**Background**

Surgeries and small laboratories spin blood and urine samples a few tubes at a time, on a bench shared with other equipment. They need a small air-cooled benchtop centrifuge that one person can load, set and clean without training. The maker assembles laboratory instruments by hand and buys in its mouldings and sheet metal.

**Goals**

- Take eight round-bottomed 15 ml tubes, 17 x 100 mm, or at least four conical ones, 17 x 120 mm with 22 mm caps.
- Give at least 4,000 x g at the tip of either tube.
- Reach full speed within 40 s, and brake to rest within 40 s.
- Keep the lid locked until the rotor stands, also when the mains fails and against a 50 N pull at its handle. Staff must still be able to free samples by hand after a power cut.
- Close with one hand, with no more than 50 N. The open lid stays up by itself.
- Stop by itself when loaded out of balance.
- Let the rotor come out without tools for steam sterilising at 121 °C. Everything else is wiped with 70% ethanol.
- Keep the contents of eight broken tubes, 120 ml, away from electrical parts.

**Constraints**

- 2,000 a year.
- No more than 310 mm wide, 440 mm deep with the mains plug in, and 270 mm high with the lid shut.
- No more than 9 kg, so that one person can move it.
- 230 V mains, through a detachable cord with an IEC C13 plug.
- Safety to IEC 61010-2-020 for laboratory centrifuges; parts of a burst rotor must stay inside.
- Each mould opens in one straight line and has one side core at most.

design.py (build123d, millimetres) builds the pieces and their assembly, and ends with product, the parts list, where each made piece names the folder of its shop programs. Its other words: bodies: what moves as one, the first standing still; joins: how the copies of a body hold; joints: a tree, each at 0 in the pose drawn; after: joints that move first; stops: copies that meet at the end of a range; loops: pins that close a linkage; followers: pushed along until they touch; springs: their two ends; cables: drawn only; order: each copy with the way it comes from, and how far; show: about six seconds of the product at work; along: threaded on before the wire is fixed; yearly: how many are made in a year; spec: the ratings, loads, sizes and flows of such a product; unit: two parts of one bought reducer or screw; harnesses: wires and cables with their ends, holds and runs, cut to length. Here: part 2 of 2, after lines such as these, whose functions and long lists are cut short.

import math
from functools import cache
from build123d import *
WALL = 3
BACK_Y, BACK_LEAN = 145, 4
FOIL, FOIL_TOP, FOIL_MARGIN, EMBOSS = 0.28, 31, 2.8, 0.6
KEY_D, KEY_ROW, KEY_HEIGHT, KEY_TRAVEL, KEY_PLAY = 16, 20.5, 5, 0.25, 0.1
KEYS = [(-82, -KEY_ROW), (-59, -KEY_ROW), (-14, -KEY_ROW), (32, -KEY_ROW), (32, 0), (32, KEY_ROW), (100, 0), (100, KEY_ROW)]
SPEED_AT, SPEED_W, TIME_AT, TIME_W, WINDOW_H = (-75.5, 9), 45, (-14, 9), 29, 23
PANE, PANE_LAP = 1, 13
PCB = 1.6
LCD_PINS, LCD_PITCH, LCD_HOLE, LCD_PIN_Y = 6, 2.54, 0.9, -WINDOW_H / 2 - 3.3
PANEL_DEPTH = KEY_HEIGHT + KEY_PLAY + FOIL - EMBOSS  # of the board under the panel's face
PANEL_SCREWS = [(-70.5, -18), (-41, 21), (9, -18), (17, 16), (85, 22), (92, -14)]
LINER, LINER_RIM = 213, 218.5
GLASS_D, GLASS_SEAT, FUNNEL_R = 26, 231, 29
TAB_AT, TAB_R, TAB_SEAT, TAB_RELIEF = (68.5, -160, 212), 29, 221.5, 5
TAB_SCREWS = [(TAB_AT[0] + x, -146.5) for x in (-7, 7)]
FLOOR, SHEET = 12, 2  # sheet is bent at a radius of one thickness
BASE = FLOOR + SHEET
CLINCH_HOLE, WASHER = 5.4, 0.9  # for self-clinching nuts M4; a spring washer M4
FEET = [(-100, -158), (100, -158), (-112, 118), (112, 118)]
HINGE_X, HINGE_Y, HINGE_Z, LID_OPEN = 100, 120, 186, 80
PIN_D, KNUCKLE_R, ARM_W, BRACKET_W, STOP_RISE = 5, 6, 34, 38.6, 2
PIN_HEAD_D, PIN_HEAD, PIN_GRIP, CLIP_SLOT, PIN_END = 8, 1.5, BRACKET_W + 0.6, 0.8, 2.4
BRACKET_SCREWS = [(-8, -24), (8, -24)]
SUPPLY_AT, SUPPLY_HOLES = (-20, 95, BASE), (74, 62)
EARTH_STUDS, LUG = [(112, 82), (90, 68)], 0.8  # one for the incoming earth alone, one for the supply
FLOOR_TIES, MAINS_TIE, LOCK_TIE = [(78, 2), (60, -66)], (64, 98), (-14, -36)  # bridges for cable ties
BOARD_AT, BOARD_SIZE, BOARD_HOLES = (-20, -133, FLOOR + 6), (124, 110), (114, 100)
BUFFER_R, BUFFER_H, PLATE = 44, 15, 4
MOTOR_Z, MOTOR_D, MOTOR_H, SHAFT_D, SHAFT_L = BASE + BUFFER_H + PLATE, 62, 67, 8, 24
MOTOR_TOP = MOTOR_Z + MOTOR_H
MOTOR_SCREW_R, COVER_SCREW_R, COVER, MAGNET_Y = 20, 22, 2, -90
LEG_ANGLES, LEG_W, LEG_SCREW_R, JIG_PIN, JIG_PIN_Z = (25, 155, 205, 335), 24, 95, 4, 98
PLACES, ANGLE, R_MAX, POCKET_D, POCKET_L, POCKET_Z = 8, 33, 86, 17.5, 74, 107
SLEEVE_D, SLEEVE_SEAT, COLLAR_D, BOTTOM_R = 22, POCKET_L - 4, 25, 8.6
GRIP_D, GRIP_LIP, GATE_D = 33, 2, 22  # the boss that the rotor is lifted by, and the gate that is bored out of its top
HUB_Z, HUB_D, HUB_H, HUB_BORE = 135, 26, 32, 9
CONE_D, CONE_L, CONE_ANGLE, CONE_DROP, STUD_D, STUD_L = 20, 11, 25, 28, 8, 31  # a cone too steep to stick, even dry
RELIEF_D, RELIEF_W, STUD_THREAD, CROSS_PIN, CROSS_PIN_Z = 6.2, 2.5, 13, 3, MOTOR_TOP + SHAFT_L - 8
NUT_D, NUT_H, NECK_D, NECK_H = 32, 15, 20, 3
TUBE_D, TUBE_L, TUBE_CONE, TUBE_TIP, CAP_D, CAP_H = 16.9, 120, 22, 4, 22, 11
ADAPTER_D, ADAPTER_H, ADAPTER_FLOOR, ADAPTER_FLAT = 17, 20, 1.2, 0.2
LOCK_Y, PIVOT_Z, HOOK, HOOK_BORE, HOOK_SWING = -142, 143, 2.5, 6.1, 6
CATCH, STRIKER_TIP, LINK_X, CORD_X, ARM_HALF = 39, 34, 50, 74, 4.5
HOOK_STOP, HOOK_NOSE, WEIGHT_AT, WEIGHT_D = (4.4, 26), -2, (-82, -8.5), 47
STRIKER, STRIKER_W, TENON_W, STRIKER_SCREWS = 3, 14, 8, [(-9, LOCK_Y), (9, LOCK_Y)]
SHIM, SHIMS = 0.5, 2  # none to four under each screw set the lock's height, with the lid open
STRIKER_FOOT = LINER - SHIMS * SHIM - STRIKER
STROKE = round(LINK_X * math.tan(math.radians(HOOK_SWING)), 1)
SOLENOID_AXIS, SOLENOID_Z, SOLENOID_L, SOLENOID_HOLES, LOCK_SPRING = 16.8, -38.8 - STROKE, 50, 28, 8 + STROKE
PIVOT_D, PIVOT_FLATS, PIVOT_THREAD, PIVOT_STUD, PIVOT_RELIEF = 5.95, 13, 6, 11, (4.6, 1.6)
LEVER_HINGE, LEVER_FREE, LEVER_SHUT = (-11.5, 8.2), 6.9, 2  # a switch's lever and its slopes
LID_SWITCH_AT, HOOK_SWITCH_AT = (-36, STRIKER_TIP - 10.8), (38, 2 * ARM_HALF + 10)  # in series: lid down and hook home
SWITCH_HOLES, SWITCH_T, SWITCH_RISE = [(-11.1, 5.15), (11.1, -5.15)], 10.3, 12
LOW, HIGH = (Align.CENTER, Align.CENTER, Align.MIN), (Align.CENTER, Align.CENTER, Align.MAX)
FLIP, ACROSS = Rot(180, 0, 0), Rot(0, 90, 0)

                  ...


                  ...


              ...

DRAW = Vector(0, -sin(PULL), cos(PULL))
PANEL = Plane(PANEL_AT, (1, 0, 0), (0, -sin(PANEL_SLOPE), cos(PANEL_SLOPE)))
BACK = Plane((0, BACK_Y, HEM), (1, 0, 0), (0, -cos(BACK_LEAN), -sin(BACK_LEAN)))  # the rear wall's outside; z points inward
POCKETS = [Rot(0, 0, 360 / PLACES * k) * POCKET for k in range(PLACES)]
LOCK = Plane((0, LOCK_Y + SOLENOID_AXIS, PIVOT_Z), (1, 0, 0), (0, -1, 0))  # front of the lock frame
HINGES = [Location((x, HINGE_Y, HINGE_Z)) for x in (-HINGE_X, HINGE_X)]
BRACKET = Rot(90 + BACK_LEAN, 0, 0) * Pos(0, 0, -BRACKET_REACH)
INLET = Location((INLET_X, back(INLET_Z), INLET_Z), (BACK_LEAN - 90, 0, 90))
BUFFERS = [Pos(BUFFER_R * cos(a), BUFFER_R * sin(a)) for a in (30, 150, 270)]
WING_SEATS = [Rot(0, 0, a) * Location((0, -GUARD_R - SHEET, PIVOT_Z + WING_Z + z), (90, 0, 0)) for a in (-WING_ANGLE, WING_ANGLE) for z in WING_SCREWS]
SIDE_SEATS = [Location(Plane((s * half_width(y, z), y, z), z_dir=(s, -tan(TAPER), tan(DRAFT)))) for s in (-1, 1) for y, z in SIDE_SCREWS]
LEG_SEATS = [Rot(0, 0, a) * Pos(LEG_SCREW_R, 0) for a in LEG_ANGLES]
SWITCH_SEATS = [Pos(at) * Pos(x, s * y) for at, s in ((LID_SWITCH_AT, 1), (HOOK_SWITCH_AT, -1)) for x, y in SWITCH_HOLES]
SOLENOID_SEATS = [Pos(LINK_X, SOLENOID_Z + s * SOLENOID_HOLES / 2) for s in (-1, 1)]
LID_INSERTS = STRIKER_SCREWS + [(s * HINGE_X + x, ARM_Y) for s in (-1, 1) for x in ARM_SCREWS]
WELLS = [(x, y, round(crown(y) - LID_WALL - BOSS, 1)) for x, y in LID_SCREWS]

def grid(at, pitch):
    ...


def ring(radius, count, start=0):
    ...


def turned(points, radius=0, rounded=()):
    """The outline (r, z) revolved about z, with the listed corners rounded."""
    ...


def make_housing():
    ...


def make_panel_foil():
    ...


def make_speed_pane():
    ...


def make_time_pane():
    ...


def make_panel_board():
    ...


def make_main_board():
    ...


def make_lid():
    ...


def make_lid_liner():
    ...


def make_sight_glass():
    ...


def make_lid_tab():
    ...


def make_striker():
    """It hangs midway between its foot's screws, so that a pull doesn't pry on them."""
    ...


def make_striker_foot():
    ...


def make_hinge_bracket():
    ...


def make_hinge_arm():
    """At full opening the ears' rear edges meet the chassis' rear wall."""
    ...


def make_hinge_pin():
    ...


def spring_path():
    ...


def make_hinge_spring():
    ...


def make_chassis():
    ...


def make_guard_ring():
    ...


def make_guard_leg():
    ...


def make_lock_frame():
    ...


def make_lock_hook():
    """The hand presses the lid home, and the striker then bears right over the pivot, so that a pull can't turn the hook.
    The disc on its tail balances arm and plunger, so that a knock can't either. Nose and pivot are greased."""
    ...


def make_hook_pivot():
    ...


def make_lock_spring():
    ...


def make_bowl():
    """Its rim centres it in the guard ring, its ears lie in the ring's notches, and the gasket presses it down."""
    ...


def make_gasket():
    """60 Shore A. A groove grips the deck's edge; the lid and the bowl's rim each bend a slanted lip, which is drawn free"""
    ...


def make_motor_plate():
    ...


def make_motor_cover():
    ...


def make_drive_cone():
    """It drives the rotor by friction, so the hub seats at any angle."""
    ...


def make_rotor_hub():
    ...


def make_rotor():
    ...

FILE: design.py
def make_tube_sleeve():
    """The pockets are sleeves that hang in the rotor and lift out for cleaning, in place of slanted cores"""
    r, outside, collar = POCKET_D / 2, SLEEVE_D / 2 - 0.1, COLLAR_D / 2
    with BuildPart() as pocket:
        with BuildSketch(Plane.XZ):
            with BuildLine():
                Polyline((outside, 0), (outside, SLEEVE_SEAT), (collar, SLEEVE_SEAT), (collar, POCKET_L), (r + 0.8, POCKET_L), (r, POCKET_L - 0.8), (BOTTOM_R, 0))
                RadiusArc((BOTTOM_R, 0), (0, -BOTTOM_R), BOTTOM_R)
                Line((0, -BOTTOM_R), (0, -outside))
                RadiusArc((0, -outside), (outside, 0), -outside)
            make_face()
        revolve(axis=Axis.Z)
    return pocket.part


def make_cone_adapter():
    """It lies in a pocket's round bottom and beds a conical tube's tip and flank"""
    r, mouth = ADAPTER_D / 2, TUBE_TIP / 2 + (ADAPTER_H - ADAPTER_FLOOR) * (TUBE_D - TUBE_TIP) / 2 / TUBE_CONE
    with BuildPart() as adapter:
        with BuildSketch(Plane.XZ):
            with BuildLine():
                Polyline((r, r), (r, ADAPTER_H), (mouth, ADAPTER_H), (TUBE_TIP / 2, ADAPTER_FLOOR), (0, ADAPTER_FLOOR), (0, 0))
                RadiusArc((0, 0), (r, r), -r)
            make_face()
        revolve(axis=Axis.Z)
        split(bisect_by=Plane.XY.offset(ADAPTER_FLAT))  # a flat for the gate
    return adapter.part


def make_rotor_nut():
    r = NUT_D / 2
    return turned([(STUD_D / 2, 0), (NECK_D / 2, 0), (NECK_D / 2, NECK_H), (r - 1, NECK_H), (r, NECK_H + 1), (r, NUT_H - 1), (r - 1, NUT_H), (STUD_D / 2, NUT_H)])


# ---------------------------------------------------------------- bought parts
def sleeve(bore, outside, length):
    return turned([(bore / 2, 0), (outside / 2, 0), (outside / 2, length), (bore / 2, length)])


def rod(d, length):
    return turned([(0, 0), (d / 2, 0), (d / 2, length), (0, length)])


def make_screw(d, length):
    head, height = {3: (5.6, 2.4), 3.5: (6.6, 2.9), 4: (8, 3.1)}[d]
    with BuildPart() as screw:
        add(turned([(0, -length), (d / 2, -length), (d / 2, 0), (head / 2, 0), (head / 2, height), (0, height)], 0.55 * height, (4,)))
        with Locations((0, 0, height)), PolarLocations(0, 2, 0, 180):
            Box(d, d / 5, height, mode=Mode.SUBTRACT)
    return screw.part


def make_countersunk_screw(d, length):
    head = 1.12 * d
    with BuildPart() as screw:
        add(turned([(0, -length), (d / 2, -length), (d / 2, d / 2 - head), (head, 0), (0, 0)]))
        with BuildSketch():
            RegularPolygon(0.32 * d, 6, major_radius=False)
        extrude(amount=-0.4 * d, mode=Mode.SUBTRACT)
    return screw.part


def make_nut(d, nylon=0):
    flats, height = {4: (7, 3.2), 6: (10, 5.2)}[d]
    with BuildPart() as nut:
        with BuildSketch():
            RegularPolygon(flats / 2, 6, major_radius=False)
        extrude(amount=height)
        Cylinder(0.45 * flats, height + nylon, align=LOW)
        Hole(d / 2)
    return nut.part


def make_clinch_nut():
    return turned([(2, -0.9), (CLINCH_HOLE / 2, -0.9), (CLINCH_HOLE / 2, 0), (3.95, 0), (3.95, 2), (2, 2)])


def make_clip(groove, outside):
    with BuildPart() as clip:
        add(sleeve(groove, outside, 0.7))
        Box(outside, 0.84 * groove, 2, align=(Align.MIN, Align.CENTER, Align.CENTER), mode=Mode.SUBTRACT)
    return clip.part


def make_insert(d, length):
    return turned([(d / 2, 0), (d / 2, -length), (d / 2 + 0.5, -length), (d / 2 + 0.5, 0)])


def make_foot():
    return turned([(2.15, 0), (2.15, -3.4), (4.5, -3.4), (4.5, -FLOOR), (8.5, -FLOOR), (10, 0)], 1.2, (4,))


def make_buffer_plate():
    return turned([(0, -10), (2, -10), (2, 0), (7.2, 0), (7.2, 1.5), (0, 1.5)])


def make_motor():
    r = MOTOR_D / 2
    with BuildPart() as motor:
        add(turned([(0, 0), (r, 0), (r, 12), (r - 1, 12), (r - 1, MOTOR_H - 12), (r, MOTOR_H - 12), (r, MOTOR_H), (10.8, MOTOR_H), (10.8, MOTOR_H + 4),
                    (SHAFT_D / 2 + 0.03, MOTOR_H + 4), (SHAFT_D / 2 + 0.03, 6), (0, 6)], 2, (1, 6)))
        with PolarLocations(MOTOR_SCREW_R, 4, 45):
            Cylinder(2, 7, align=LOW, mode=Mode.SUBTRACT)
        with Locations((0, 0, MOTOR_H)), PolarLocations(COVER_SCREW_R, 3):
            Cylinder(1.5, 6, align=HIGH, mode=Mode.SUBTRACT)
    return motor.part


def make_motor_shaft():
    with BuildPart() as shaft:
        Cylinder(SHAFT_D / 2 - 0.01, MOTOR_H + SHAFT_L - 6.1, align=HIGH)
        with Locations(Location((0, 0, CROSS_PIN_Z - MOTOR_TOP - SHAFT_L), (0, 90, 0))):
            Hole(CROSS_PIN / 2)
    return shaft.part


def make_supply():
    with BuildPart() as supply:
        Box(99, 82, 1.5, align=LOW)
        with Locations((-8.5, 0)):
            Box(82, 82, 30, align=LOW)
        with Locations((40, -14.25)):
            Box(15, 49, 17, align=LOW)
            with GridLocations(0, 9.5, 1, 6):  # barriers between the terminals
                Box(15, 1.5, 25, align=LOW)
        with Locations((-8.5, 0, 30)), GridLocations(8, 8, 8, 8):
            Cylinder(2.5, 2, mode=Mode.SUBTRACT)
        with GridLocations(*SUPPLY_HOLES, 2, 2):
            Cylinder(1.5, 2.5, align=LOW, mode=Mode.SUBTRACT)
    return supply.part


def c13_outline(play):
    return [(x + math.copysign(play, x), y + math.copysign(play, y) - 13.5) for x, y in ((-12, -8), (12, -8), (12, 3), (7, 8), (-7, 8), (-12, 3))]


CORD_D, CORD_EXIT = 6.8, Location((0, -37, 17), (90, 0, 0))
INLET_TABS = {"L": (-7, 14), "N": (7, 14), "PE": (0, -11.5)}


def make_inlet():
    with BuildPart() as inlet:
        with BuildSketch():
            RectangleRounded(31, 51.5, 2)
        extrude(amount=3)
        with BuildSketch():
            RectangleRounded(27.1, 47.1, 2.3)
        extrude(amount=-24)
        with BuildSketch(Plane.XY.offset(3)):
            Polygon(*c13_outline(0.05), align=None)
        extrude(amount=-16.5, mode=Mode.SUBTRACT)
        with Locations([(*at, -24) for at in INLET_TABS.values()]):
            Box(0.8, 4.8, 16)
        with Locations((0, 14, 3)):
            Box(19.2, 13, 18, mode=Mode.SUBTRACT)
        with Locations((0, 0.3, 3)):  # fuse drawer
            Box(23, 7, 1, align=LOW)
        with BuildSketch(Plane.XZ):  # snaps
            for s in (-1, 1):
                Polygon(*[(s * 13.25, -SHEET - 0.1), (s * 13.25, -SHEET - 7), (s * 14.5, -SHEET - 0.1)][::s], align=None)
        extrude(amount=4, both=True)
    return inlet.part


def make_rocker():
    with BuildPart() as rocker:
        with BuildSketch(Plane.XZ):
            Polygon((-8.8, 3.2), (-8.2, -3), (8.2, -3), (8.8, 3.2), (0, 1.8), align=None)
        extrude(amount=6.3, both=True)
    return rocker.part


def make_cord_plug():
    with BuildPart() as plug:
        with BuildSketch(Plane.XY.offset(3)):
            Polygon(*c13_outline(0), align=None)
        extrude(amount=-16.5)
        with BuildSketch(Plane.XY.offset(3)):
            with Locations((0, -13.5)):
                RectangleRounded(27, 18, 3)
        extrude(amount=24, taper=5)
        with Locations(CORD_EXIT):
            Cone(6, 4.5, 18, align=HIGH)
            Cylinder(CORD_D / 2, 12, align=HIGH, mode=Mode.SUBTRACT)
    return plug.part


def make_solenoid():
    """Along y, the plunger's end up; the base lies on z = 0."""
    with BuildPart() as solenoid:
        Box(36, SOLENOID_L, 31, align=LOW)
        with Locations((0, 0, 2)):
            Box(36, SOLENOID_L - 4, 31, align=LOW, mode=Mode.SUBTRACT)
        with Locations(Location((0, 0, SOLENOID_AXIS), (-90, 0, 0))):
            Cylinder(13.8, SOLENOID_L - 2)
            Cylinder(2.1, SOLENOID_L, mode=Mode.SUBTRACT)
            with Locations((0, 0, -10)):
                Cylinder(6.1, SOLENOID_L, align=LOW, mode=Mode.SUBTRACT)
        with GridLocations(0, SOLENOID_HOLES, 1, 2):
            Cylinder(2, 2, align=LOW, mode=Mode.SUBTRACT)
    return solenoid.part


def make_plunger():
    """Along z, about its cross hole."""
    foot, clip = SOLENOID_Z - 10 + STROKE, SOLENOID_Z + SOLENOID_L / 2 + LOCK_SPRING
    with BuildPart() as plunger:
        add(turned([(0, foot - 28), (2, foot - 28), (2, foot), (6, foot), (6, clip), (7.6, clip), (7.6, clip + 0.6), (6, clip + 0.6), (6, clip + 11), (0, clip + 11)]))
        with Locations((0, 0, clip + 1)):
            Box(12, 3.6, 10, align=LOW, mode=Mode.SUBTRACT)
        with Locations(Rot(90, 0, 0)):
            Hole(2)
    return plunger.part


def make_spring_pin(d, length):
    with BuildPart() as pin:
        add(sleeve(0.6 * d, d, length))
        Box(0.5, d / 2, length, align=(Align.CENTER, Align.MIN, Align.MIN), mode=Mode.SUBTRACT)
    return pin.part


SWITCH_TABS = {"COM": (-9, -14.5), "NO": (20.5, -1.5)}


def make_switch():
    with BuildPart() as switch:
        Box(27.8, 15.9, SWITCH_T)
        with Locations(LEVER_HINGE):
            with Locations((0, 0, -3.95), (0, 0, 3.95)):
                Box(3, 2, 2.4)
            Cylinder(0.8, 8.3, mode=Mode.SUBTRACT)
        with Locations(SWITCH_HOLES):
            Hole(1.55)
        with Locations((-9, -11.5)):
            Box(0.5, 9, 4.8)
        with Locations((17.4, 4.5), (17.4, -1.5)):
            Box(9, 0.5, 4.8)
    return switch.part


def make_switch_lever(length):
    with BuildPart() as lever:
        Cylinder(0.7, 8.1)
        with Locations((length / 2, 0.65)):
            Box(length, 0.5, 4.4)
    return lever.part


def make_release_plug():
    return turned([(0, -1.5), (5.5, -1.5), (5.5, 0), (3.95, 0), (3.95, SHEET + 0.1), (4.3, SHEET + 0.1), (3.4, 8), (2.9, 8), (2.9, 0), (0, 0)])


def make_key_switch():
    with BuildPart() as switch:
        Box(6, 6, 3.5, align=LOW)
        with Locations((0, 0, 2.5 - KEY_TRAVEL)):
            Cylinder(1.8, 2, align=LOW, mode=Mode.SUBTRACT)
    return switch.part


def make_display(width):
    with BuildPart() as display:
        Box(width + 4, WINDOW_H + 4, 2.8, align=LOW)
        with Locations((0, LCD_PIN_Y - 0.15, 1.3)), GridLocations(LCD_PITCH, 0, LCD_PINS, 1):  # soldered by hand from the back, after reflow
            for reach, drop in ((2, 0.3), (0.3, 4)):
                Box(0.5, reach, drop, align=(Align.CENTER, Align.MIN, Align.MAX))
    return display.part


def make_segments(width):
    """Two rows of seven-segment digits."""
    with BuildPart() as segments:
        with BuildSketch():
            for y, tall, count in ((4, 9, int(width // 7)), (-6.5, 6, int(width // 10))):
                with Locations((0, y)), GridLocations(0.75 * tall, 0, count, 1):
                    with GridLocations(0, 0.45 * tall, 1, 3):
                        Rectangle(0.3 * tall, 0.1 * tall)
                    with GridLocations(0.44 * tall, 0.47 * tall, 2, 2):
                        Rectangle(0.1 * tall, 0.42 * tall)
        extrude(amount=0.05)
    return segments.part


def make_tube():
    r, top = TUBE_D / 2, TUBE_L - 1
    return turned([(0, 0), (2, 0), (r, 22), (r, top), (r - 1, top), (r - 1, 22), (1.2, 1), (0, 1)])


def make_tube_cap():
    r = CAP_D / 2
    return turned([(TUBE_D / 2, -CAP_H), (r, -CAP_H), (r, 0), (0, 0), (0, -1), (TUBE_D / 2, -1)], 1, (2,))


ON_PANEL, ON_LOCK = Location(PANEL), Location(LOCK)
ON_BOARD = ON_PANEL * Pos(0, 0, -PANEL_DEPTH)
LID_SWITCH, HOOK_SWITCH = (ON_LOCK * Pos(*at, SWITCH_RISE + SWITCH_T / 2) * turn for at, turn in ((LID_SWITCH_AT, Rot()), (HOOK_SWITCH_AT, FLIP)))
LEVER = Location(LEVER_HINGE, LEVER_SHUT)
ADAPTERS = [at * Pos(0, 0, -BOTTOM_R) for at in POCKETS[1::2]]
TUBES = [at * Pos(0, 0, ADAPTER_FLOOR) for at in ADAPTERS]

if __name__ == "__main__":
    m3x6, m4x6, tapping = make_screw(3, 6), make_screw(4, 6), make_screw(3.5, 9.5)
    clinch, lock_nut, washer = make_clinch_nut(), make_nut(4, 1.8), sleeve(4.1, 7.6, WASHER)
    assembly = Compound(children=[
        Location() * make_chassis(),  # Chassis-1
        *[Pos(*at, BASE) * clinch for at in FEET],  # Foot nut
        *[at * Pos(0, 0, FLOOR) * FLIP * clinch for at in LEG_SEATS],  # Leg nut
        *[at * Pos(0, 0, -WALL - SHEET - 0.05) * FLIP * clinch for at in SIDE_SEATS],  # Housing nut
        *[Pos(*at, FLOOR) * make_foot() for at in FEET],  # Foot
        *[Pos(*at, FLOOR - 3.4) * FLIP * make_screw(4, 8) for at in FEET],  # Foot screw
        *[at * sleeve(3, 4.2, 6) for at in grid((*BOARD_AT[:2], FLOOR), BOARD_HOLES)],  # Standoff
        *[Pos(*at, FLOOR) * rod(4, 12) for at in EARTH_STUDS],  # Earth stud
        *[Pos(*at, BASE + LUG) * washer for at in EARTH_STUDS],  # Lock washer
        *[Pos(*at, BASE + LUG + WASHER) * make_nut(4) for at in EARTH_STUDS],  # Earth nut
        INLET * make_inlet(),  # Inlet-1
        INLET * Location((0, 14, 2), (0, -9, 0)) * make_rocker(),  # Rocker-1
        INLET * make_cord_plug(),  # Cord plug-1
        Pos(SUPPLY_AT) * make_supply(),  # Power supply-1
        *[at * FLIP * make_screw(3, 4) for at in grid((*SUPPLY_AT[:2], FLOOR), SUPPLY_HOLES)],  # Supply screw
        Pos(BOARD_AT) * make_main_board(),  # Main board-1
        *[at * Pos(0, 0, PCB) * m3x6 for at in grid(BOARD_AT, BOARD_HOLES)],  # Board screw
        *[at * Pos(0, 0, BASE) * make_buffer_plate() for at in BUFFERS],  # Buffer base
        *[at * Pos(0, 0, BASE + 1.5) * rod(15, BUFFER_H - 3) for at in BUFFERS],  # Buffer rubber
        *[at * Pos(0, 0, BASE + BUFFER_H) * FLIP * make_buffer_plate() for at in BUFFERS],  # Buffer top
        *[at * Pos(0, 0, FLOOR) * FLIP * lock_nut for at in BUFFERS],  # Buffer nut
        Pos(0, 0, MOTOR_Z - PLATE) * make_motor_plate(),  # Motor plate-1
        *[at * Pos(0, 0, MOTOR_Z) * lock_nut for at in BUFFERS],  # Plate nut
        Pos(0, MAGNET_Y, MOTOR_Z - PLATE - 3) * rod(6, 3),  # Imbalance magnet-1
        Pos(0, 0, MOTOR_Z) * make_motor(),  # Motor-1
        Pos(0, 0, MOTOR_TOP + SHAFT_L) * make_motor_shaft(),  # Motor shaft-1
        *[at * Pos(0, 0, MOTOR_Z - PLATE) * FLIP * washer for at in ring(MOTOR_SCREW_R, 4, 45)],  # Motor washer
        *[at * Pos(0, 0, MOTOR_Z - PLATE - WASHER) * FLIP * make_screw(4, 10) for at in ring(MOTOR_SCREW_R, 4, 45)],  # Motor screw
        Pos(0, 0, MOTOR_TOP) * make_motor_cover(),  # Motor cover-1
        *[at * Pos(0, 0, MOTOR_TOP + COVER) * m3x6 for at in ring(COVER_SCREW_R, 3)],  # Cover screw
        Pos(0, 0, HUB_Z) * make_drive_cone(),  # Drive cone-1
        Pos(-CONE_D / 2, 0, CROSS_PIN_Z) * ACROSS * make_spring_pin(CROSS_PIN, CONE_D),  # Cross pin-1
        Pos(0, 0, HUB_Z) * make_rotor_hub(),  # Rotor hub-1
        Location() * make_rotor(),  # Rotor-1
        *[at * make_tube_sleeve() for at in POCKETS],  # Tube sleeve
        *[at * make_cone_adapter() for at in ADAPTERS],  # Cone adapter
        Pos(0, 0, HUB_Z + HUB_H) * make_rotor_nut(),  # Rotor nut-1
        *[at * make_tube() for at in TUBES],  # Tube
        *[at * Pos(0, 0, TUBE_L) * make_tube_cap() for at in TUBES],  # Tube cap
        Location() * make_guard_ring(),  # Guard ring-1
        *[at * Pos(0, 0, -2 * SHEET - 0.07) * FLIP * clinch for at in WING_SEATS],  # Guard nut
        *[Location((0, 0, BASE), (0, 0, a)) * make_guard_leg() for a in LEG_ANGLES],  # Guard leg
        *[at * Pos(0, 0, BASE + SHEET) * m4x6 for at in LEG_SEATS],  # Leg screw
        Location() * make_bowl(),  # Bowl-1
        ON_LOCK * make_lock_frame(),  # Lock frame-1
        *[at * m4x6 for at in WING_SEATS],  # Lock screw
        ON_LOCK * make_hook_pivot(),  # Hook pivot-1
        ON_LOCK * Pos(0, 0, -SHEET) * FLIP * make_nut(PIVOT_THREAD, 1.8),  # Pivot nut-1
        ON_LOCK * Pos(0, 0, SOLENOID_AXIS) * make_lock_hook(),  # Lock hook-1
        ON_LOCK * Pos(0, 0, SOLENOID_AXIS + HOOK / 2 + 0.15) * make_clip(5, 11),  # Hook clip-1
        ON_LOCK * Pos(*HOOK_STOP, -SHEET) * sleeve(3, 4.2, 22),  # Hook stop-1
        ON_LOCK * Pos(LINK_X, SOLENOID_Z) * make_solenoid(),  # Solenoid-1
        Pos(LINK_X, LOCK_Y, PIVOT_Z) * make_plunger(),  # Solenoid plunger-1
        Pos(LINK_X, LOCK_Y, PIVOT_Z + SOLENOID_Z + SOLENOID_L / 2) * make_lock_spring(),  # Lock spring-1
        ON_LOCK * Pos(LINK_X, 0, SOLENOID_AXIS - 8) * make_spring_pin(4, 16),  # Link pin-1
        *[ON_LOCK * at * Pos(0, 0, -SHEET) * FLIP * washer for at in SOLENOID_SEATS],  # Solenoid washer
        *[ON_LOCK * at * Pos(0, 0, -SHEET - WASHER) * FLIP * make_screw(4, 5) for at in SOLENOID_SEATS],  # Solenoid screw
        LID_SWITCH * make_switch(),  # Lid switch-1
        LID_SWITCH * LEVER * make_switch_lever(50),  # Lid switch lever-1
        HOOK_SWITCH * make_switch(),  # Hook switch-1
        HOOK_SWITCH * LEVER * make_switch_lever(26),  # Hook switch lever-1
        *[ON_LOCK * at * Pos(0, 0, -SHEET) * sleeve(3, 4.2, SWITCH_RISE + SHEET) for at in SWITCH_SEATS],  # Switch standoff
        *[ON_LOCK * at * Pos(0, 0, SWITCH_RISE + SWITCH_T) * make_screw(3, 16) for at in SWITCH_SEATS],  # Switch screw
        Pos(CORD_X, LOCK_Y, FLOOR) * make_release_plug(),  # Release plug-1
        Location() * make_housing(),  # Housing-1
        *[at * make_countersunk_screw(4, 8) for at in SIDE_SEATS],  # Housing screw
        ON_BOARD * Pos(0, 0, -PCB) * make_panel_board(),  # Panel board-1
        *[ON_BOARD * Pos(at) * FLIP * make_insert(3, 4) for at in PANEL_SCREWS],  # Panel insert
        *[ON_BOARD * Pos(*at, -PCB) * FLIP * make_screw(3, 5) for at in PANEL_SCREWS],  # Panel screw
        *[ON_BOARD * Pos(at) * make_key_switch() for at in KEYS],  # Key switch
        *[ON_BOARD * Pos(*at, 2.5) * rod(3.5, KEY_HEIGHT - 2.5) for at in KEYS],  # Key stem
        ON_BOARD * Pos(SPEED_AT) * make_display(SPEED_W),  # Speed display-1
        ON_BOARD * Pos(*SPEED_AT, 2.8) * make_segments(SPEED_W),  # Speed digits-1
        ON_BOARD * Pos(TIME_AT) * make_display(TIME_W),  # Time display-1
        ON_BOARD * Pos(*TIME_AT, 2.8) * make_segments(TIME_W),  # Time digits-1
        ON_PANEL * Pos(*SPEED_AT, -FOIL - PANE) * make_speed_pane(),  # Speed pane-1
        ON_PANEL * Pos(*TIME_AT, -FOIL - PANE) * make_time_pane(),  # Time pane-1
        ON_PANEL * Pos(0, 0, -FOIL) * make_panel_foil(),  # Panel foil-1
        Location() * make_gasket(),  # Gasket-1
        Location() * make_lid(),  # Lid-1
        Location() * make_lid_liner(),  # Lid liner-1
        *[Pos(x, y, z - 2) * FLIP * tapping for x, y, z in WELLS],  # Liner screw
        *[Pos(*at, LINER + WALL) * FLIP * make_insert(4, 6) for at in LID_INSERTS],  # Insert
        *[Pos(*at, STRIKER_FOOT if at in STRIKER_SCREWS else LINER - SHEET) * FLIP * make_screw(4, 12) for at in LID_INSERTS],  # Insert screw
        Pos(0, 0, GLASS_SEAT) * make_sight_glass(),  # Sight glass-1
        Location() * make_lid_tab(),  # Lid tab-1
        *[Pos(*at, TAB_SEAT - 2) * FLIP * tapping for at in TAB_SCREWS],  # Tab screw
        Location() * make_striker(),  # Striker-1
        Location() * make_striker_foot(),  # Striker foot-1
        *[Pos(*at, LINER - SHIM * (k + 1)) * sleeve(4.1, 8, SHIM) for k in range(SHIMS) for at in STRIKER_SCREWS],  # Striker shim
        *[at * make_hinge_arm() for at in HINGES],  # Hinge arm
        *[at * BRACKET * make_hinge_bracket() for at in HINGES],  # Hinge bracket
        *[hinge * BRACKET * Pos(*at, SHEET) * clinch for hinge in HINGES for at in BRACKET_SCREWS],  # Hinge nut
        *[at * make_hinge_spring() for at in HINGES],  # Hinge spring
        *[at * ACROSS * Pos(0, 0, -BRACKET_W / 2) * make_hinge_pin() for at in HINGES],  # Hinge pin
        *[at * ACROSS * Pos(0, 0, PIN_GRIP - BRACKET_W / 2 + 0.05) * make_clip(4, 9) for at in HINGES],  # Hinge clip
        *[hinge * BRACKET * Pos(*at, -SHEET) * FLIP * m4x6 for hinge in HINGES for at in BRACKET_SCREWS],  # Hinge screw
    ])


def copies(name, count): return [f"{name}-{k + 1}" for k in range(count)]
def xyz(place): return [round(v, 3) for v in (place.position if isinstance(place, Location) else place)]
def made(name, material, finish, **more): return {name: {"folder": name.lower().replace(" ", "_"), "material": material, "finish": finish, **more}}
def unit(name, material, finish, grams, **more): return {"bought": name, "material": material, "finish": finish, "grams": grams, **more}
def thread(male, d, pitch, start, end): return {"male": male, "d": d, "pitch": pitch, "from": xyz(start), "to": xyz(end)}
def tapped(d, pitch, spots, start, end): return [thread(False, d, pitch, at * Pos(0, 0, start), at * Pos(0, 0, end)) for at in spots]
def put(names, way=None, travel=30, **more): return {"put": [names] if isinstance(names, str) else names, **({"from": xyz(way), "travel": travel} if way else {}), **more}
def joint(name, kind, on, at, axis, **more): return {"name": name, "type": kind, "on": on, "moves": name, "at": xyz(at), "axis": xyz(axis), **more}


UP, DOWN, LEFT, RIGHT, FORWARD, REARWARD = (0, 0, 1), (0, 0, -1), (-1, 0, 0), (1, 0, 0), (0, -1, 0), (0, 1, 0)
def normal(place): return Plane(place).z_dir
def act(name, moves, grip, at, by, curve, **more):
    return {"act": name, "joint": moves, "from": curve[0][0], "to": curve[-1][0], "grip": grip, "at": xyz(at), "by": by, "curve": curve, "source": "worked", **more}
def socket(ref, board="Main board-1"): return {"board": board, "ref": ref}
def end(on, by, out, pins): return {"on": on, "by": by, "at": xyz(next(iter(pins.values()))), "out": xyz(out), "pins": {name: xyz(at) for name, at in pins.items()}}
def inlet_end(*names): return end("Inlet-1", "spade 4.8", -normal(INLET), {name: INLET * Pos(*INLET_TABS[name], -25) for name in names})
def supply_end(*names): return end("Power supply-1", "fork M3", RIGHT, {name: TERMINALS[name] for name in names})


MOTOR = "brushless motor 24 V 45 W, 7000 rpm, with Hall sensors, 62 x 67, shaft 8 with a cross hole"
BUFFER = "rubber buffer mount 15 x 15 M4, two studs 10 mm"
ENTRY = "IEC appliance inlet C14 with fuse T2A and two-pole switch, wired inside, snap-in, 2 mm"
SOLENOID = "pull solenoid 24 V, 20 W, frame 50 x 36 x 31, stroke 12, without spring"
SWITCHES = {"Lid switch": "microswitch V3 with a lever of 50 mm, 0.4 N, 5 A", "Hook switch": "microswitch V3 with a lever of 26 mm, 0.7 N, 5 A"}
KEY = "tact switch 6 x 6 x 5, 1.6 N, surface mount"
SPEED, TIME = (f"segment LCD {width + 4} x {WINDOW_H + 4}, chip on glass, I2C, 5 V, with LED backlight, {LCD_PINS} pins at {LCD_PITCH}" for width in (SPEED_W, TIME_W))
TERMINALS = {name: Pos(SUPPLY_AT) * Pos(41, 4.75 - 9.5 * k, 17) for k, name in enumerate(("L", "N", "PE", "-", "+"))}
CLINCHED = {"Chassis-1": [*copies("Standoff", 4), *copies("Earth stud", 2), *copies("Foot nut", 4), *copies("Leg nut", 4), *copies("Housing nut", 6)],
            "Guard ring-1": copies("Guard nut", 4), "Lock frame-1": ["Hook stop-1", *copies("Switch standoff", 4)],
            "Hinge bracket-1": ["Hinge nut-1", "Hinge nut-2"], "Hinge bracket-2": ["Hinge nut-3", "Hinge nut-4"]}
OPEN = {"hook": HOOK_SWING, "lid": LID_OPEN}
NUT_OFF, ROTOR_OFF, TUBE_OUT = 360 * (CONE_L + STUD_L - HUB_H) / 1.25, CONE_L + STUD_L, 90
EMPTY = {**OPEN, **{f"tube {k}": TUBE_OUT for k in range(1, 5)}}
KEY_CURVE, LID_SPRINGS = [[0, 0.5], [0.15, 3.2], [0.2, 2.6], [KEY_TRAVEL, 4]], copies("Hinge spring", 2)

product = {
    "name": "Benchtop centrifuge, 8 x 15 ml",
    "yearly": 2000,
    "pieces": {
        **made("Housing", "ABS V0", "#d9d9d4 plastic"),
        **made("Panel foil", "PET", "#ccd6ee plastic", flexible=True),
        **made("Speed pane", "PC", "clear"), **made("Time pane", "PC", "clear"),
        **made("Panel board", "FR4", "green"), **made("Main board", "FR4", "green"),
        **made("Lid", "PC-ABS V0", "#8b8993 plastic"), **made("Lid liner", "PC-ABS V0", "#7d7b82 plastic"),
        **made("Lid tab", "ABS", "#1ba5b5 plastic"), **made("Sight glass", "PC", "clear"),
        **made("Striker", "mild steel S235", "yellow zinc"), **made("Striker foot", "mild steel S235", "yellow zinc"),
        **made("Hinge arm", "mild steel S235", "zinc steel"), **made("Hinge bracket", "mild steel S235", "zinc steel"),
        **made("Hinge pin", "stainless steel 303", "stainless steel"), **made("Hinge spring", "spring steel", "steel"),
        **made("Chassis", "galvanised steel DX51D", "zinc steel"),
        **made("Guard ring", "mild steel S235", "zinc steel"), **made("Guard leg", "mild steel S235", "zinc steel"),
        **made("Lock frame", "galvanised steel DX51D", "zinc steel"), **made("Lock hook", "steel C45", "blackened steel"),
        **made("Hook pivot", "stainless steel 303", "stainless steel"), **made("Lock spring", "spring steel", "steel"),
        **made("Bowl", "PP V0", "#a9a9a6 plastic"), **made("Gasket", "silicone", "#b9b9b6 rubber"),
        **made("Motor plate", "mild steel S235", "zinc steel"), **made("Motor cover", "PP V0", "black plastic"),
        **made("Drive cone", "stainless steel 303", "stainless steel", threads=[thread(True, STUD_D, 1.25, (0, 0, CONE_L + STUD_L - STUD_THREAD), (0, 0, CONE_L + STUD_L))]),
        **made("Rotor", "PP-GF30", "#4d4843 plastic"), **made("Tube sleeve", "PP medical", "#4d4843 plastic"), **made("Cone adapter", "PP medical", "#3a3734 plastic"),
        **made("Rotor hub", "aluminium 6061-T6", "aluminium"),
        **made("Rotor nut", "aluminium 6061-T6", "aluminium", threads=tapped(STUD_D, 1.25, [Pos()], 0, NUT_H)),
        "Motor": unit(MOTOR, "aluminium", "aluminium", 800, threads=tapped(4, 0.7, ring(MOTOR_SCREW_R, 4, 45), 0, 7) + tapped(3, 0.5, ring(COVER_SCREW_R, 3), MOTOR_H, MOTOR_H - 6)),
        "Motor shaft": unit(MOTOR, "steel", "steel", 35),
        **{name: unit(BUFFER, "zinc steel", "zinc steel", 2.9, threads=[thread(True, 4, 0.7, (0, 0, 0), (0, 0, -10))]) for name in ("Buffer base", "Buffer top")},
        "Buffer rubber": unit(BUFFER, "rubber, 55 shore a", "black", 2.4, flexible=True),
        "Power supply": unit("enclosed power supply 24 V 50 W, 2.2 A, 99 x 82 x 30", "aluminium", "aluminium", 230, threads=tapped(3, 0.5, grid((0, 0), SUPPLY_HOLES), 0, 2)),
        "Inlet": unit(ENTRY, "pa6", "black plastic", 27), "Rocker": unit(ENTRY, "pc", "black plastic", 1.5),
        "Cord plug": unit("angled IEC C13 plug, moulded on the mains cord", "pvc", "black plastic", 25),
        "Solenoid": unit(SOLENOID, "zinc steel", "zinc steel", 207, threads=tapped(4, 0.7, [Pos(0, s * SOLENOID_HOLES / 2) for s in (-1, 1)], 0, 2)),
        "Solenoid plunger": unit(SOLENOID, "nickel-plated steel", "steel", 48),
        "Link pin": unit("spring pin ISO 8752, 4 x 16", "spring steel", "oiled spring steel", 0.9),
        "Cross pin": unit("spring pin ISO 8752, 3 x 20, stainless", "stainless spring steel 301", "stainless steel", 0.7),
        **{name: unit(sold, "pbt", "black plastic", 6.1) for name, sold in SWITCHES.items()},
        **{f"{name} lever": unit(sold, "stainless steel 304", "stainless steel", 0.6) for name, sold in SWITCHES.items()},
        "Key switch": unit(KEY, "pa6", "black plastic", 0.3), "Key stem": unit(KEY, "pa6", "black plastic", 0.03),
        "Speed display": unit(SPEED, "glass", "#a5b298 plastic", 9), "Speed digits": unit(SPEED, "polariser film", "black", 0.01),
        "Time display": unit(TIME, "glass", "#a5b298 plastic", 6), "Time digits": unit(TIME, "polariser film", "black", 0.01),
        "Foot": unit("rubber foot 20 x 12, screw hole M4, 9 kg", "rubber", "black rubber", 4),
        "Release plug": unit("snap-in plug for a hole of 8, head 11", "pa66", "black plastic", 0.3),  # the release cord is knotted through it
        **{name: unit("spring lock washer M4, DIN 127 B, 4.1 x 7.6 x 0.9", "spring steel", "zinc steel", 0.2) for name in ("Lock washer", "Motor washer", "Solenoid washer")},
        "Housing screw": {"bought": "ISO10642 M4x8", "finish": "zinc steel"},
        "Striker shim": unit("shim ring 4 x 8 x 0.5, steel, DIN 988", "steel", "zinc steel", 0.15),
        "Tube": unit("conical centrifuge tube 15 ml with screw cap", "PP", "clear", 5.5, prop=True),
        "Tube cap": unit("conical centrifuge tube 15 ml with screw cap", "HDPE", "#3f6fd0 plastic", 1.2, prop=True),
        **{name: {"bought": standard} for standard, names in {
            "ISO7045 M3x4": ["Supply screw"], "ISO7045 M3x6": ["Board screw", "Cover screw"], "ISO7045 M3x16": ["Switch screw"], "ISO7045 M4x5": ["Solenoid screw"],
            "ISO7045 M4x6": ["Leg screw", "Lock screw", "Hinge screw"], "ISO7045 M4x8": ["Foot screw"], "ISO7045 M4x10": ["Motor screw"], "ISO7045 M4x12": ["Insert screw"],
            "ISO7045 M3x5": ["Panel screw"], "INSERT M3x4": ["Panel insert"], "TAPPING 3.5x9.5": ["Liner screw", "Tab screw"],
            "ISO10511 M4": ["Buffer nut", "Plate nut"], "ISO7040 M6": ["Pivot nut"], "ISO4032 M4": ["Earth nut"],
            "CLINCH M4": ["Foot nut", "Leg nut", "Housing nut", "Guard nut", "Hinge nut"], "STUD M4x12": ["Earth stud"], "INSERT M4x6": ["Insert"],
            "STANDOFF M3x6": ["Standoff"], "STANDOFF M3x14": ["Switch standoff"], "STANDOFF M3x22": ["Hook stop"],
            "MAGNET 6x3": ["Imbalance magnet"], "DIN6799 4": ["Hinge clip"], "DIN6799 5": ["Hook clip"]}.items() for name in names},
    },
    "bodies": {
        "frame": ["Chassis-1"],
        "lid": ["Lid-1", "Lid liner-1", "Lid tab-1", "Sight glass-1", "Striker-1", "Striker foot-1", *copies("Striker shim", 2 * SHIMS), *copies("Hinge arm", 2),
                *copies("Liner screw", 5), *copies("Tab screw", 2), *copies("Insert", 6), *copies("Insert screw", 6)],
        "hook": ["Lock hook-1"], "solenoid": ["Solenoid plunger-1", "Link pin-1"], "lid switch": ["Lid switch lever-1"], "hook switch": ["Hook switch lever-1"], "rocker": ["Rocker-1"],
        "spindle": ["Motor shaft-1", "Drive cone-1", "Cross pin-1"], "rotor": ["Rotor-1", "Rotor hub-1", *copies("Tube sleeve", PLACES), *copies("Cone adapter", 4)], "nut": ["Rotor nut-1"],
        **{f"tube {k}": [f"Tube-{k}", f"Tube cap-{k}"] for k in range(1, 5)},
        **{f"key {k}": [f"Key stem-{k}"] for k in range(1, 9)},
    },

    "joins": [
        *[[name, sheet, "press"] for sheet, names in CLINCHED.items() for name in names],  # self-clinching: the sheet flows into a groove
        ["Inlet-1", "Chassis-1", "snap"], ["Release plug-1", "Chassis-1", "snap"], ["Cord plug-1", "Inlet-1", "press"],  # the cord only plugs in
        *[[leg, "Guard ring-1", "weld"] for leg in copies("Guard leg", 4)],  # MIG fillets
        ["Striker-1", "Striker foot-1", "weld"],  # TIG fillets
        ["Imbalance magnet-1", "Motor plate-1", "glue"], ["Cross pin-1", "Drive cone-1", "press"], ["Cross pin-1", "Motor shaft-1", "press"],
        ["Drive cone-1", "Motor shaft-1", "glue"],  # retaining compound fills the fit
        ["Rotor-1", "Rotor hub-1", "overmould"], ["Link pin-1", "Solenoid plunger-1", "press"],
        *[[name, "Panel board-1", "solder"] for name in [*copies("Key switch", 8), "Speed display-1", "Time display-1"]],
        ["Panel foil-1", "Housing-1", "glue"], ["Gasket-1", "Housing-1", "snap"],
        *[[name, "Rotor-1", "rests"] for name in copies("Tube sleeve", PLACES)], *[[f"Cone adapter-{k}", f"Tube sleeve-{2 * k}", "rests"] for k in range(1, 5)],
        *[[name, "Lid-1", "press"] for name in copies("Insert", 6)], *[[name, "Housing-1", "press"] for name in copies("Panel insert", 6)],  # melted in
        *[[name, "Motor-1", "glue"] for name in copies("Cover screw", 3)],  # threadlocker, here and on the next line
        *[[screw, insert, "glue"] for screw, insert in zip(copies("Insert screw", 6), copies("Insert", 6))],
    ],
    "joints": [
        joint("hook", "hinge", "frame", (0, LOCK_Y, PIVOT_Z), REARWARD, range=[0, HOOK_SWING]),
        joint("solenoid", "slide", "frame", (LINK_X, LOCK_Y, PIVOT_Z), DOWN, range=[0, STROKE]),
        joint("lid", "hinge", "frame", (0, HINGE_Y, HINGE_Z), LEFT, range=[0, LID_OPEN], after={"hook": HOOK_SWING}, holds_by=["Lock hook-1", "Striker-1"]),  # open, its springs hold it
        *[joint(name, "hinge", "frame", at * LEVER, normal(at), range=[0.1 - LEVER_SHUT, LEVER_FREE - LEVER_SHUT]) for name, at in (("lid switch", LID_SWITCH), ("hook switch", HOOK_SWITCH))],
        joint("rocker", "hinge", "frame", INLET * Pos(0, 14, 2), LEFT, range=[0, 18]),
        joint("spindle", "hinge", "frame", (0, 0, MOTOR_TOP), UP),
        joint("nut", "screw", "spindle", (0, 0, HUB_Z + HUB_H), UP, pitch=1.25, range=[0, NUT_OFF], comes_out=True, after=EMPTY),  # a rotor that lags tightens it
        joint("rotor", "slide", "spindle", (0, 0, HUB_Z), UP, range=[0, ROTOR_OFF], comes_out=True, after={**EMPTY, "nut": NUT_OFF}, holds_by="hand"),
        *[joint(f"tube {k + 1}", "slide", "rotor", at, normal(at), range=[0, TUBE_OUT], comes_out=True, after=OPEN, holds_by="hand") for k, at in enumerate(TUBES)],
        *[joint(f"key {k + 1}", "slide", "frame", ON_PANEL * Pos(at), -PANEL.z_dir, range=[0, KEY_TRAVEL]) for k, at in enumerate(KEYS)],
    ],
    "stops": [{"joint": "lid", "at": 0, "between": ["Lid liner-1", "Gasket-1"]}, {"joint": "lid", "at": LID_OPEN, "between": ["Hinge arm-1", "Chassis-1"]},
              {"joint": "hook", "at": 0, "between": ["Lock hook-1", "Hook stop-1"]}, {"joint": "solenoid", "at": STROKE, "between": ["Solenoid plunger-1", "Solenoid-1"]},
              {"joint": "nut", "at": 0, "between": ["Rotor nut-1", "Rotor hub-1"]}, {"joint": "rotor", "at": 0, "between": ["Rotor hub-1", "Drive cone-1"]},
              *[{"joint": f"tube {k}", "at": 0, "between": [f"Tube-{k}", f"Cone adapter-{k}"]} for k in range(1, 5)]],
    "loops": [{"between": ["solenoid", "hook"], "type": "slot", "at": [LINK_X, LOCK_Y, PIVOT_Z], "axis": [0, 1, 0], "along": [1, 0, 0]}],
    "followers": [{"joint": "lid switch", "between": ["Lid switch lever-1", "Striker-1"], "toward": 1},
                  {"joint": "hook switch", "between": ["Hook switch lever-1", "Lock hook-1"], "toward": 1}],
    "springs": [{"copy": "Lock spring-1", "from": ["frame", [LINK_X, LOCK_Y, PIVOT_Z + SOLENOID_Z + SOLENOID_L / 2]],
                 "to": ["solenoid", [LINK_X, LOCK_Y, PIVOT_Z + SOLENOID_Z + SOLENOID_L / 2 + LOCK_SPRING]]},
                *[{"copy": f"Hinge spring-{k + 1}", "from": ["frame", xyz(at * Pos(spring_path()[1]))], "to": ["lid", xyz(at * Pos(spring_path()[2]))]} for k, at in enumerate(HINGES)]],
    "cables": [{"d": 1.2, "finish": "white nylon", "through": [["hook", [CORD_X, LOCK_Y, PIVOT_Z], [0, 0, -1]], ["frame", [CORD_X, LOCK_Y, FLOOR], [0, 0, -1]]]}],  # release by hand
    "harnesses": [
        {"name": "Mains", "after": "Earth nut-1", "ends": {"inlet": inlet_end("L", "N"), "supply": supply_end("N", "L")},
         "holds": {"tie": {"tie": "Chassis-1", "at": [*MAINS_TIE, BASE + 2], "along": LEFT}},
         "runs": [["inlet", 110, [55, 80, 50], [84, 96, 30], "tie", 40, "supply"]],
         "wires": [["L", "inlet.L", "supply.L", "0.75 mm2 brown", 0.5], ["N", "inlet.N", "supply.N", "0.75 mm2 blue", 0.5]]},
        *[{"name": name, "after": "Earth nut-1", "ends": {"unit": start, "stud": {"on": f"Earth stud-{k + 1}", "by": "ring M4", "at": [*EARTH_STUDS[k], BASE], "out": LEFT}},
           "runs": [["unit", length, "stud"]], "wires": [["PE", "unit.PE", "stud.1", "0.75 mm2 green-yellow"]]}
          for k, (name, start, length) in enumerate((("Inlet earth", inlet_end("PE"), 80), ("Supply earth", supply_end("PE"), 55)))],
        {"name": "24 V", "after": "Earth nut-1",
         "ends": {"supply": supply_end("+", "-"), "board": socket("J1")},
         "holds": {f"t{k + 1}": {"tie": "Chassis-1", "at": [*at, BASE + 1.6], "along": FORWARD} for k, at in enumerate(FLOOR_TIES)},
         "runs": [["supply", 100, [68, 48, 20], "t1", 75, "t2", 75, "board"]],
         "wires": [["VIN", "supply.+", "board.1", "AWG20 red", 2.2], ["GND", "supply.-", "board.2", "AWG20 black", 2.2]]},
        {"name": "Motor", "after": "Plate nut-3",
         "ends": {"motor": {"on": "Motor-1", "by": "lead", "at": xyz(Rot(0, 0, 210) * Pos(MOTOR_D / 2, 0, MOTOR_Z + 8)), "out": xyz((cos(210), sin(210), 0))},
                  "phases": socket("J2"), "halls": socket("J3")},
         "holds": {"fork": {"at": [-50, -52, 56], "along": FORWARD}},
         "runs": [{"via": ["motor", 55, "fork"], "cover": "sleeve"}, ["fork", 50, "phases"], ["fork", 55, "halls"]],
         "wires": [*[[net, f"motor.{k}", f"phases.{k}", f"AWG20 {colour}", 2] for k, (net, colour) in enumerate((("U", "yellow"), ("V", "green"), ("W", "blue")), 1)],
                   *[[net, f"motor.{k + 3}", f"halls.{k}", f"AWG26 {colour}", 0.02]
                     for k, (net, colour) in enumerate((("+5V", "red"), ("GND", "black"), ("HA", "white"), ("HB", "grey"), ("HC", "violet")), 1)]]},
        {"name": "Lock", "after": "Lock screw-4",
         "ends": {"coil": {"on": "Solenoid-1", "by": "lead", "at": xyz(ON_LOCK * Pos(LINK_X - 13.8, SOLENOID_Z + 18, SOLENOID_AXIS)), "out": LEFT},
                  "lid": end("Lid switch-1", "solder", FORWARD, {name: LID_SWITCH * Pos(*at, 2.4) for name, at in SWITCH_TABS.items()}),
                  "hook": end("Hook switch-1", "solder", FORWARD, {name: HOOK_SWITCH * Pos(*at, -2.4) for name, at in SWITCH_TABS.items()}), "board": socket("J4")},
         "holds": {"tie": {"tie": "Lock frame-1", "at": xyz(ON_LOCK * Pos(*LOCK_TIE, 2)), "along": DOWN}},
         "runs": [["lid", 85, xyz(ON_LOCK * Pos(-24, -10, 36)), "tie"], ["hook", 120, xyz(ON_LOCK * Pos(10, -8, 40)), "tie"], ["coil", 65, xyz(ON_LOCK * Pos(-2, -20, 8)), "tie"],
                  {"via": ["tie", 100, "board"], "cover": "sleeve"}],
         "wires": [["FEED", "coil.1", "board.1", "AWG24 red", 0.83], ["COIL", "coil.2", "board.2", "AWG24 black", 0.83],
                   ["+5V", "lid.COM", "board.3", "AWG24 orange", 0.015], ["SHUT", "lid.NO", "hook.COM", "AWG24 grey", 0.015], ["LID", "hook.NO", "board.4", "AWG24 white", 0.015]]},
        {"name": "Panel", "after": "Panel screw-6", "ends": {"main": socket("J5") | {"after": "@case"}, "panel": socket("J1", "Panel board-1")},
         "holds": {"tape": {"by": "tape", "on": "Housing-1", "at": [-60, -216.5, 100], "along": UP}},
         "runs": [{"via": ["main", 200, [-80, -150, 70], [-100, -175, 40], [-70, -200, 45], "tape", 115, "panel"], "cover": "grey sleeve"}],  # the main board is plugged with the housing raised by 120
         "wires": [[net, f"main.{k}", f"panel.{k}", f"AWG26 {colour}", 0.06] for k, (net, colour) in enumerate((("+5V", "red"), ("GND", "black"), ("TX", "white"), ("RX", "yellow")), 1)]},
        {"name": "Mains cord",
         "ends": {"plug": {"on": "Inlet-1", "drawn": "Cord plug-1", "by": "C13", "at": xyz(INLET * CORD_EXIT * Pos(0, 0, -11)), "out": xyz(normal(INLET * CORD_EXIT))},
                  "wall": {"by": "open", "at": [250, 160, 4], "out": [-1, 0, 0.25]}},  # it goes on to a wall plug
         "runs": [["plug", 188, "wall"]], "cables": [{"kind": "3x0.75 mains cord, black", "d": CORD_D, "from": "plug", "to": "wall", "amps": 0.5}]},
    ],
    "order": [
        put("Chassis-1"), put([*copies("Standoff", 4), *copies("Earth stud", 2), *copies("Leg nut", 4)], DOWN), put(copies("Foot nut", 4), UP),
        *[put(f"Housing nut-{k + 1}", -normal(at), 10) for k, at in enumerate(SIDE_SEATS)], put(copies("Foot", 4), DOWN), put(copies("Foot screw", 4), DOWN), put("Release plug-1", DOWN),
        put("Power supply-1", UP), put(copies("Supply screw", 4), DOWN), put(["Inlet-1", "Rocker-1"], normal(INLET), 45),
        put("Main board-1", UP), put(copies("Board screw", 4), UP), put(copies("Lock washer", 2), UP), put(copies("Earth nut", 2), UP),
        *[put([f"Buffer {part}-{k}" for part in ("base", "rubber", "top")], UP) for k in (1, 2, 3)], put(copies("Buffer nut", 3), DOWN),
        {"group": "drive", "steps": [put(["Motor-1", "Motor shaft-1"]), put("Drive cone-1", UP), put("Cross pin-1", RIGHT), put("Motor plate-1", DOWN),
                                     put(copies("Motor washer", 4), DOWN), put(copies("Motor screw", 4), DOWN), put("Imbalance magnet-1", DOWN)]},
        put("@drive", UP), put(copies("Plate nut", 3), UP),
        {"group": "guard", "steps": [put("Guard ring-1"), *[put(f"Guard leg-{k + 1}", (cos(a), sin(a), 0)) for k, a in enumerate(LEG_ANGLES)],
                                     *[put(f"Guard nut-{k + 1}", -normal(at), 10) for k, at in enumerate(WING_SEATS)]]},
        put("@guard", UP, 190), put(copies("Leg screw", 4), UP),
        {"group": "solenoid", "steps": [put("Solenoid-1"), put("Lock spring-1", UP), put("Solenoid plunger-1", UP, 80)]},
        {"group": "lock", "steps": [
            put("Lock frame-1"), put(CLINCHED["Lock frame-1"], REARWARD), put("Hook pivot-1", FORWARD), put("Pivot nut-1", REARWARD),
            put("Lock hook-1", FORWARD), put("Hook clip-1", LEFT), *[put([f"{name}-1", f"{name} lever-1"], FORWARD) for name in SWITCHES], put(copies("Switch screw", 4), FORWARD),
            put("@solenoid", DOWN, 80), put(copies("Solenoid washer", 2), REARWARD), put(copies("Solenoid screw", 2), REARWARD), put("Link pin-1", FORWARD)]},
        put("@lock", FORWARD, 80), *[put(f"Lock screw-{k + 1}", normal(at), 15) for k, at in enumerate(WING_SEATS)],
        put("Bowl-1", UP, 120), put("Motor cover-1", UP, 110), put(copies("Cover screw", 3), UP),
        {"group": "panel", "steps": [put("Panel board-1"), *[put([f"Key switch-{k}", f"Key stem-{k}"], PANEL.z_dir, 10) for k in range(1, 9)],
                                     *[put([f"{name} display-1", f"{name} digits-1"], PANEL.z_dir, 10) for name in ("Speed", "Time")]]},
        {"group": "case", "steps": [put("Housing-1"), put(copies("Panel insert", 6), PANEL.z_dir), put("@panel", -DRAW, 230), put(copies("Panel screw", 6), -PANEL.z_dir, 10),
                                    put(["Speed pane-1", "Time pane-1"], PANEL.z_dir), put("Panel foil-1", PANEL.z_dir)]},
        put("@case", path=[[0, -9, 0], [0, 0, 200]]),  # lowered, then pushed back: the spouts enter the rear wall
        *[put(f"Housing screw-{k + 1}", normal(at), 15) for k, at in enumerate(SIDE_SEATS)], put("Gasket-1", UP),
        {"group": "rotor", "steps": [put("Rotor hub-1"), put("Rotor-1", UP),  # the rotor is moulded onto the hub
                                     *[put(f"Tube sleeve-{k + 1}", normal(at), 90) for k, at in enumerate(POCKETS)]]},
        put("@rotor", UP, 125), put("Rotor nut-1", UP), *[put(f"Cone adapter-{k + 1}", normal(at), 90) for k, at in enumerate(ADAPTERS)],
        *[put([f"Tube-{k + 1}", f"Tube cap-{k + 1}"], normal(at), 90) for k, at in enumerate(TUBES)],
        *[{"group": f"bracket {k}", "steps": [put(f"Hinge bracket-{k}"), put(CLINCHED[f"Hinge bracket-{k}"], BACK.z_dir, 10)]} for k in (1, 2)],
        {"group": "striker", "steps": [put("Striker foot-1"), put("Striker-1", DOWN)]},
        {"group": "lid", "steps": [
            put("Lid-1"), put(copies("Insert", 6), DOWN), put("Lid tab-1", UP), put(copies("Tab screw", 2), DOWN), put("Sight glass-1", DOWN), put("Lid liner-1", DOWN, 50),
            put(copies("Liner screw", 5), DOWN), *[put(name, DOWN) for name in copies("Striker shim", 2 * SHIMS)], put("@striker", DOWN),
            put(copies("Hinge arm", 2), DOWN), put(copies("Insert screw", 6), DOWN), put(copies("Hinge spring", 2), DOWN, 40),
            *[put(f"@bracket {k}", -BACK.z_dir) for k in (1, 2)], put(copies("Hinge pin", 2), LEFT, 45), put(copies("Hinge clip", 2), UP, 10)]},
        put("@lid", (0, -sin(BACK_LEAN), cos(BACK_LEAN)), 80), put(copies("Hinge screw", 4), -BACK.z_dir), put("Cord plug-1", normal(INLET)),
    ],
    "show": [{"move": {"hook": HOOK_SWING}, "seconds": 0.3}, {"move": {"lid": LID_OPEN}, "seconds": 1.3}, {"move": {"spindle": 360}, "seconds": 1.8},
             {"move": {"lid": 0}, "seconds": 1.1}, {"move": {"hook": 0}, "seconds": 0.2}, {"move": {"key 8": KEY_TRAVEL}, "seconds": 0.2},
             {"move": {"key 8": 0}, "seconds": 0.2}, {"move": {"spindle": 2160}, "seconds": 1.5, "steady": True}],
    "spec": {
        "size": [275, 395, 240], "grams": 8300, "volts": 230, "watts": 50, "rpm": 6800, "rcf": 4445,  # the depth is over the plug
        "mates": [["Tube sleeve-1", "tube 15 hole"]], "wetted": ["Tube sleeve-1", "Cone adapter-1", "Rotor-1"], "meets": ["water", "ethanol", "autoclave"], "range_c": [2, 121],  # of the rotor alone; the rest is only wiped
        "work": [{"drive": "solenoid", "by": "motor", "out": "hook", "travel": HOOK_SWING, "newtons": 300, "rated": 12}],  # the solenoid's pull at the start of this stroke
        "loads": [{"joint": "spindle", "newton_metres": 0.15}, {"on": "Lid tab-1", "newtons": 50, "way": UP}],
        "acts": [
            act("switch on", "rocker", "Rocker-1", INLET * Pos(7, 14, 6), ["snap action of the bought switch"], [[0, 0], [7, 5], [10, -1], [18, 0]]),
            act("key press: lid", "key 7", "Key stem-7", ON_BOARD * Pos(*KEYS[6], KEY_HEIGHT), ["dome of the bought switch, and the foil over it"], KEY_CURVE),
            act("lift lid", "lid", "Lid tab-1", (TAB_AT[0], -168, 238), LID_SPRINGS, [[0, -0.2], [18, 0.1], [40, 0.1], [LID_OPEN, -0.6]]),
            act("set rotor on its cone", "rotor", "Rotor-1", (0, -GRIP_D / 2, HUB_Z + HUB_H + GRIP_LIP / 4), [["Rotor hub-1", "Drive cone-1"]], [[ROTOR_OFF, -4.4], [0, -4.4]]),
            act("rotor fix", "nut", "Rotor nut-1", (0, -NUT_D / 2, HUB_Z + HUB_H + (NUT_H + NECK_H) / 2), [["Rotor nut-1", "Rotor hub-1"]], [[NUT_OFF, 5], [30, 10], [0, 2000]], hold="Rotor-1"),
            act("turn rotor to the next place", "spindle", "Tube sleeve-7", POCKETS[6] * Pos(0, POCKET_D / 2, POCKET_L - 2), ["cogging and bearings of the motor"], [[0, 8], [360 / PLACES, 5]]),
            act("tube from hole", "tube 1", "Tube cap-1", TUBES[0] * Pos(0, 0, TUBE_L - CAP_H / 2), [["Tube-1", "Tube sleeve-2"]], [[0, 0.2], [90, 0.1]]),
            act("lid latch", "lid", "Lid-1", (0, -140, crown(-140)), [*LID_SPRINGS, "Lock spring-1", ["Lid liner-1", "Gasket-1"]], [[LID_OPEN, 0.6], [40, 0], [3.5, 0.3], [2, 5], [0.3, 6], [0, 20]]),
            act("key press: start", "key 8", "Key stem-8", ON_BOARD * Pos(*KEYS[7], KEY_HEIGHT), ["dome of the bought switch, and the foil over it"], KEY_CURVE)],
    },
}
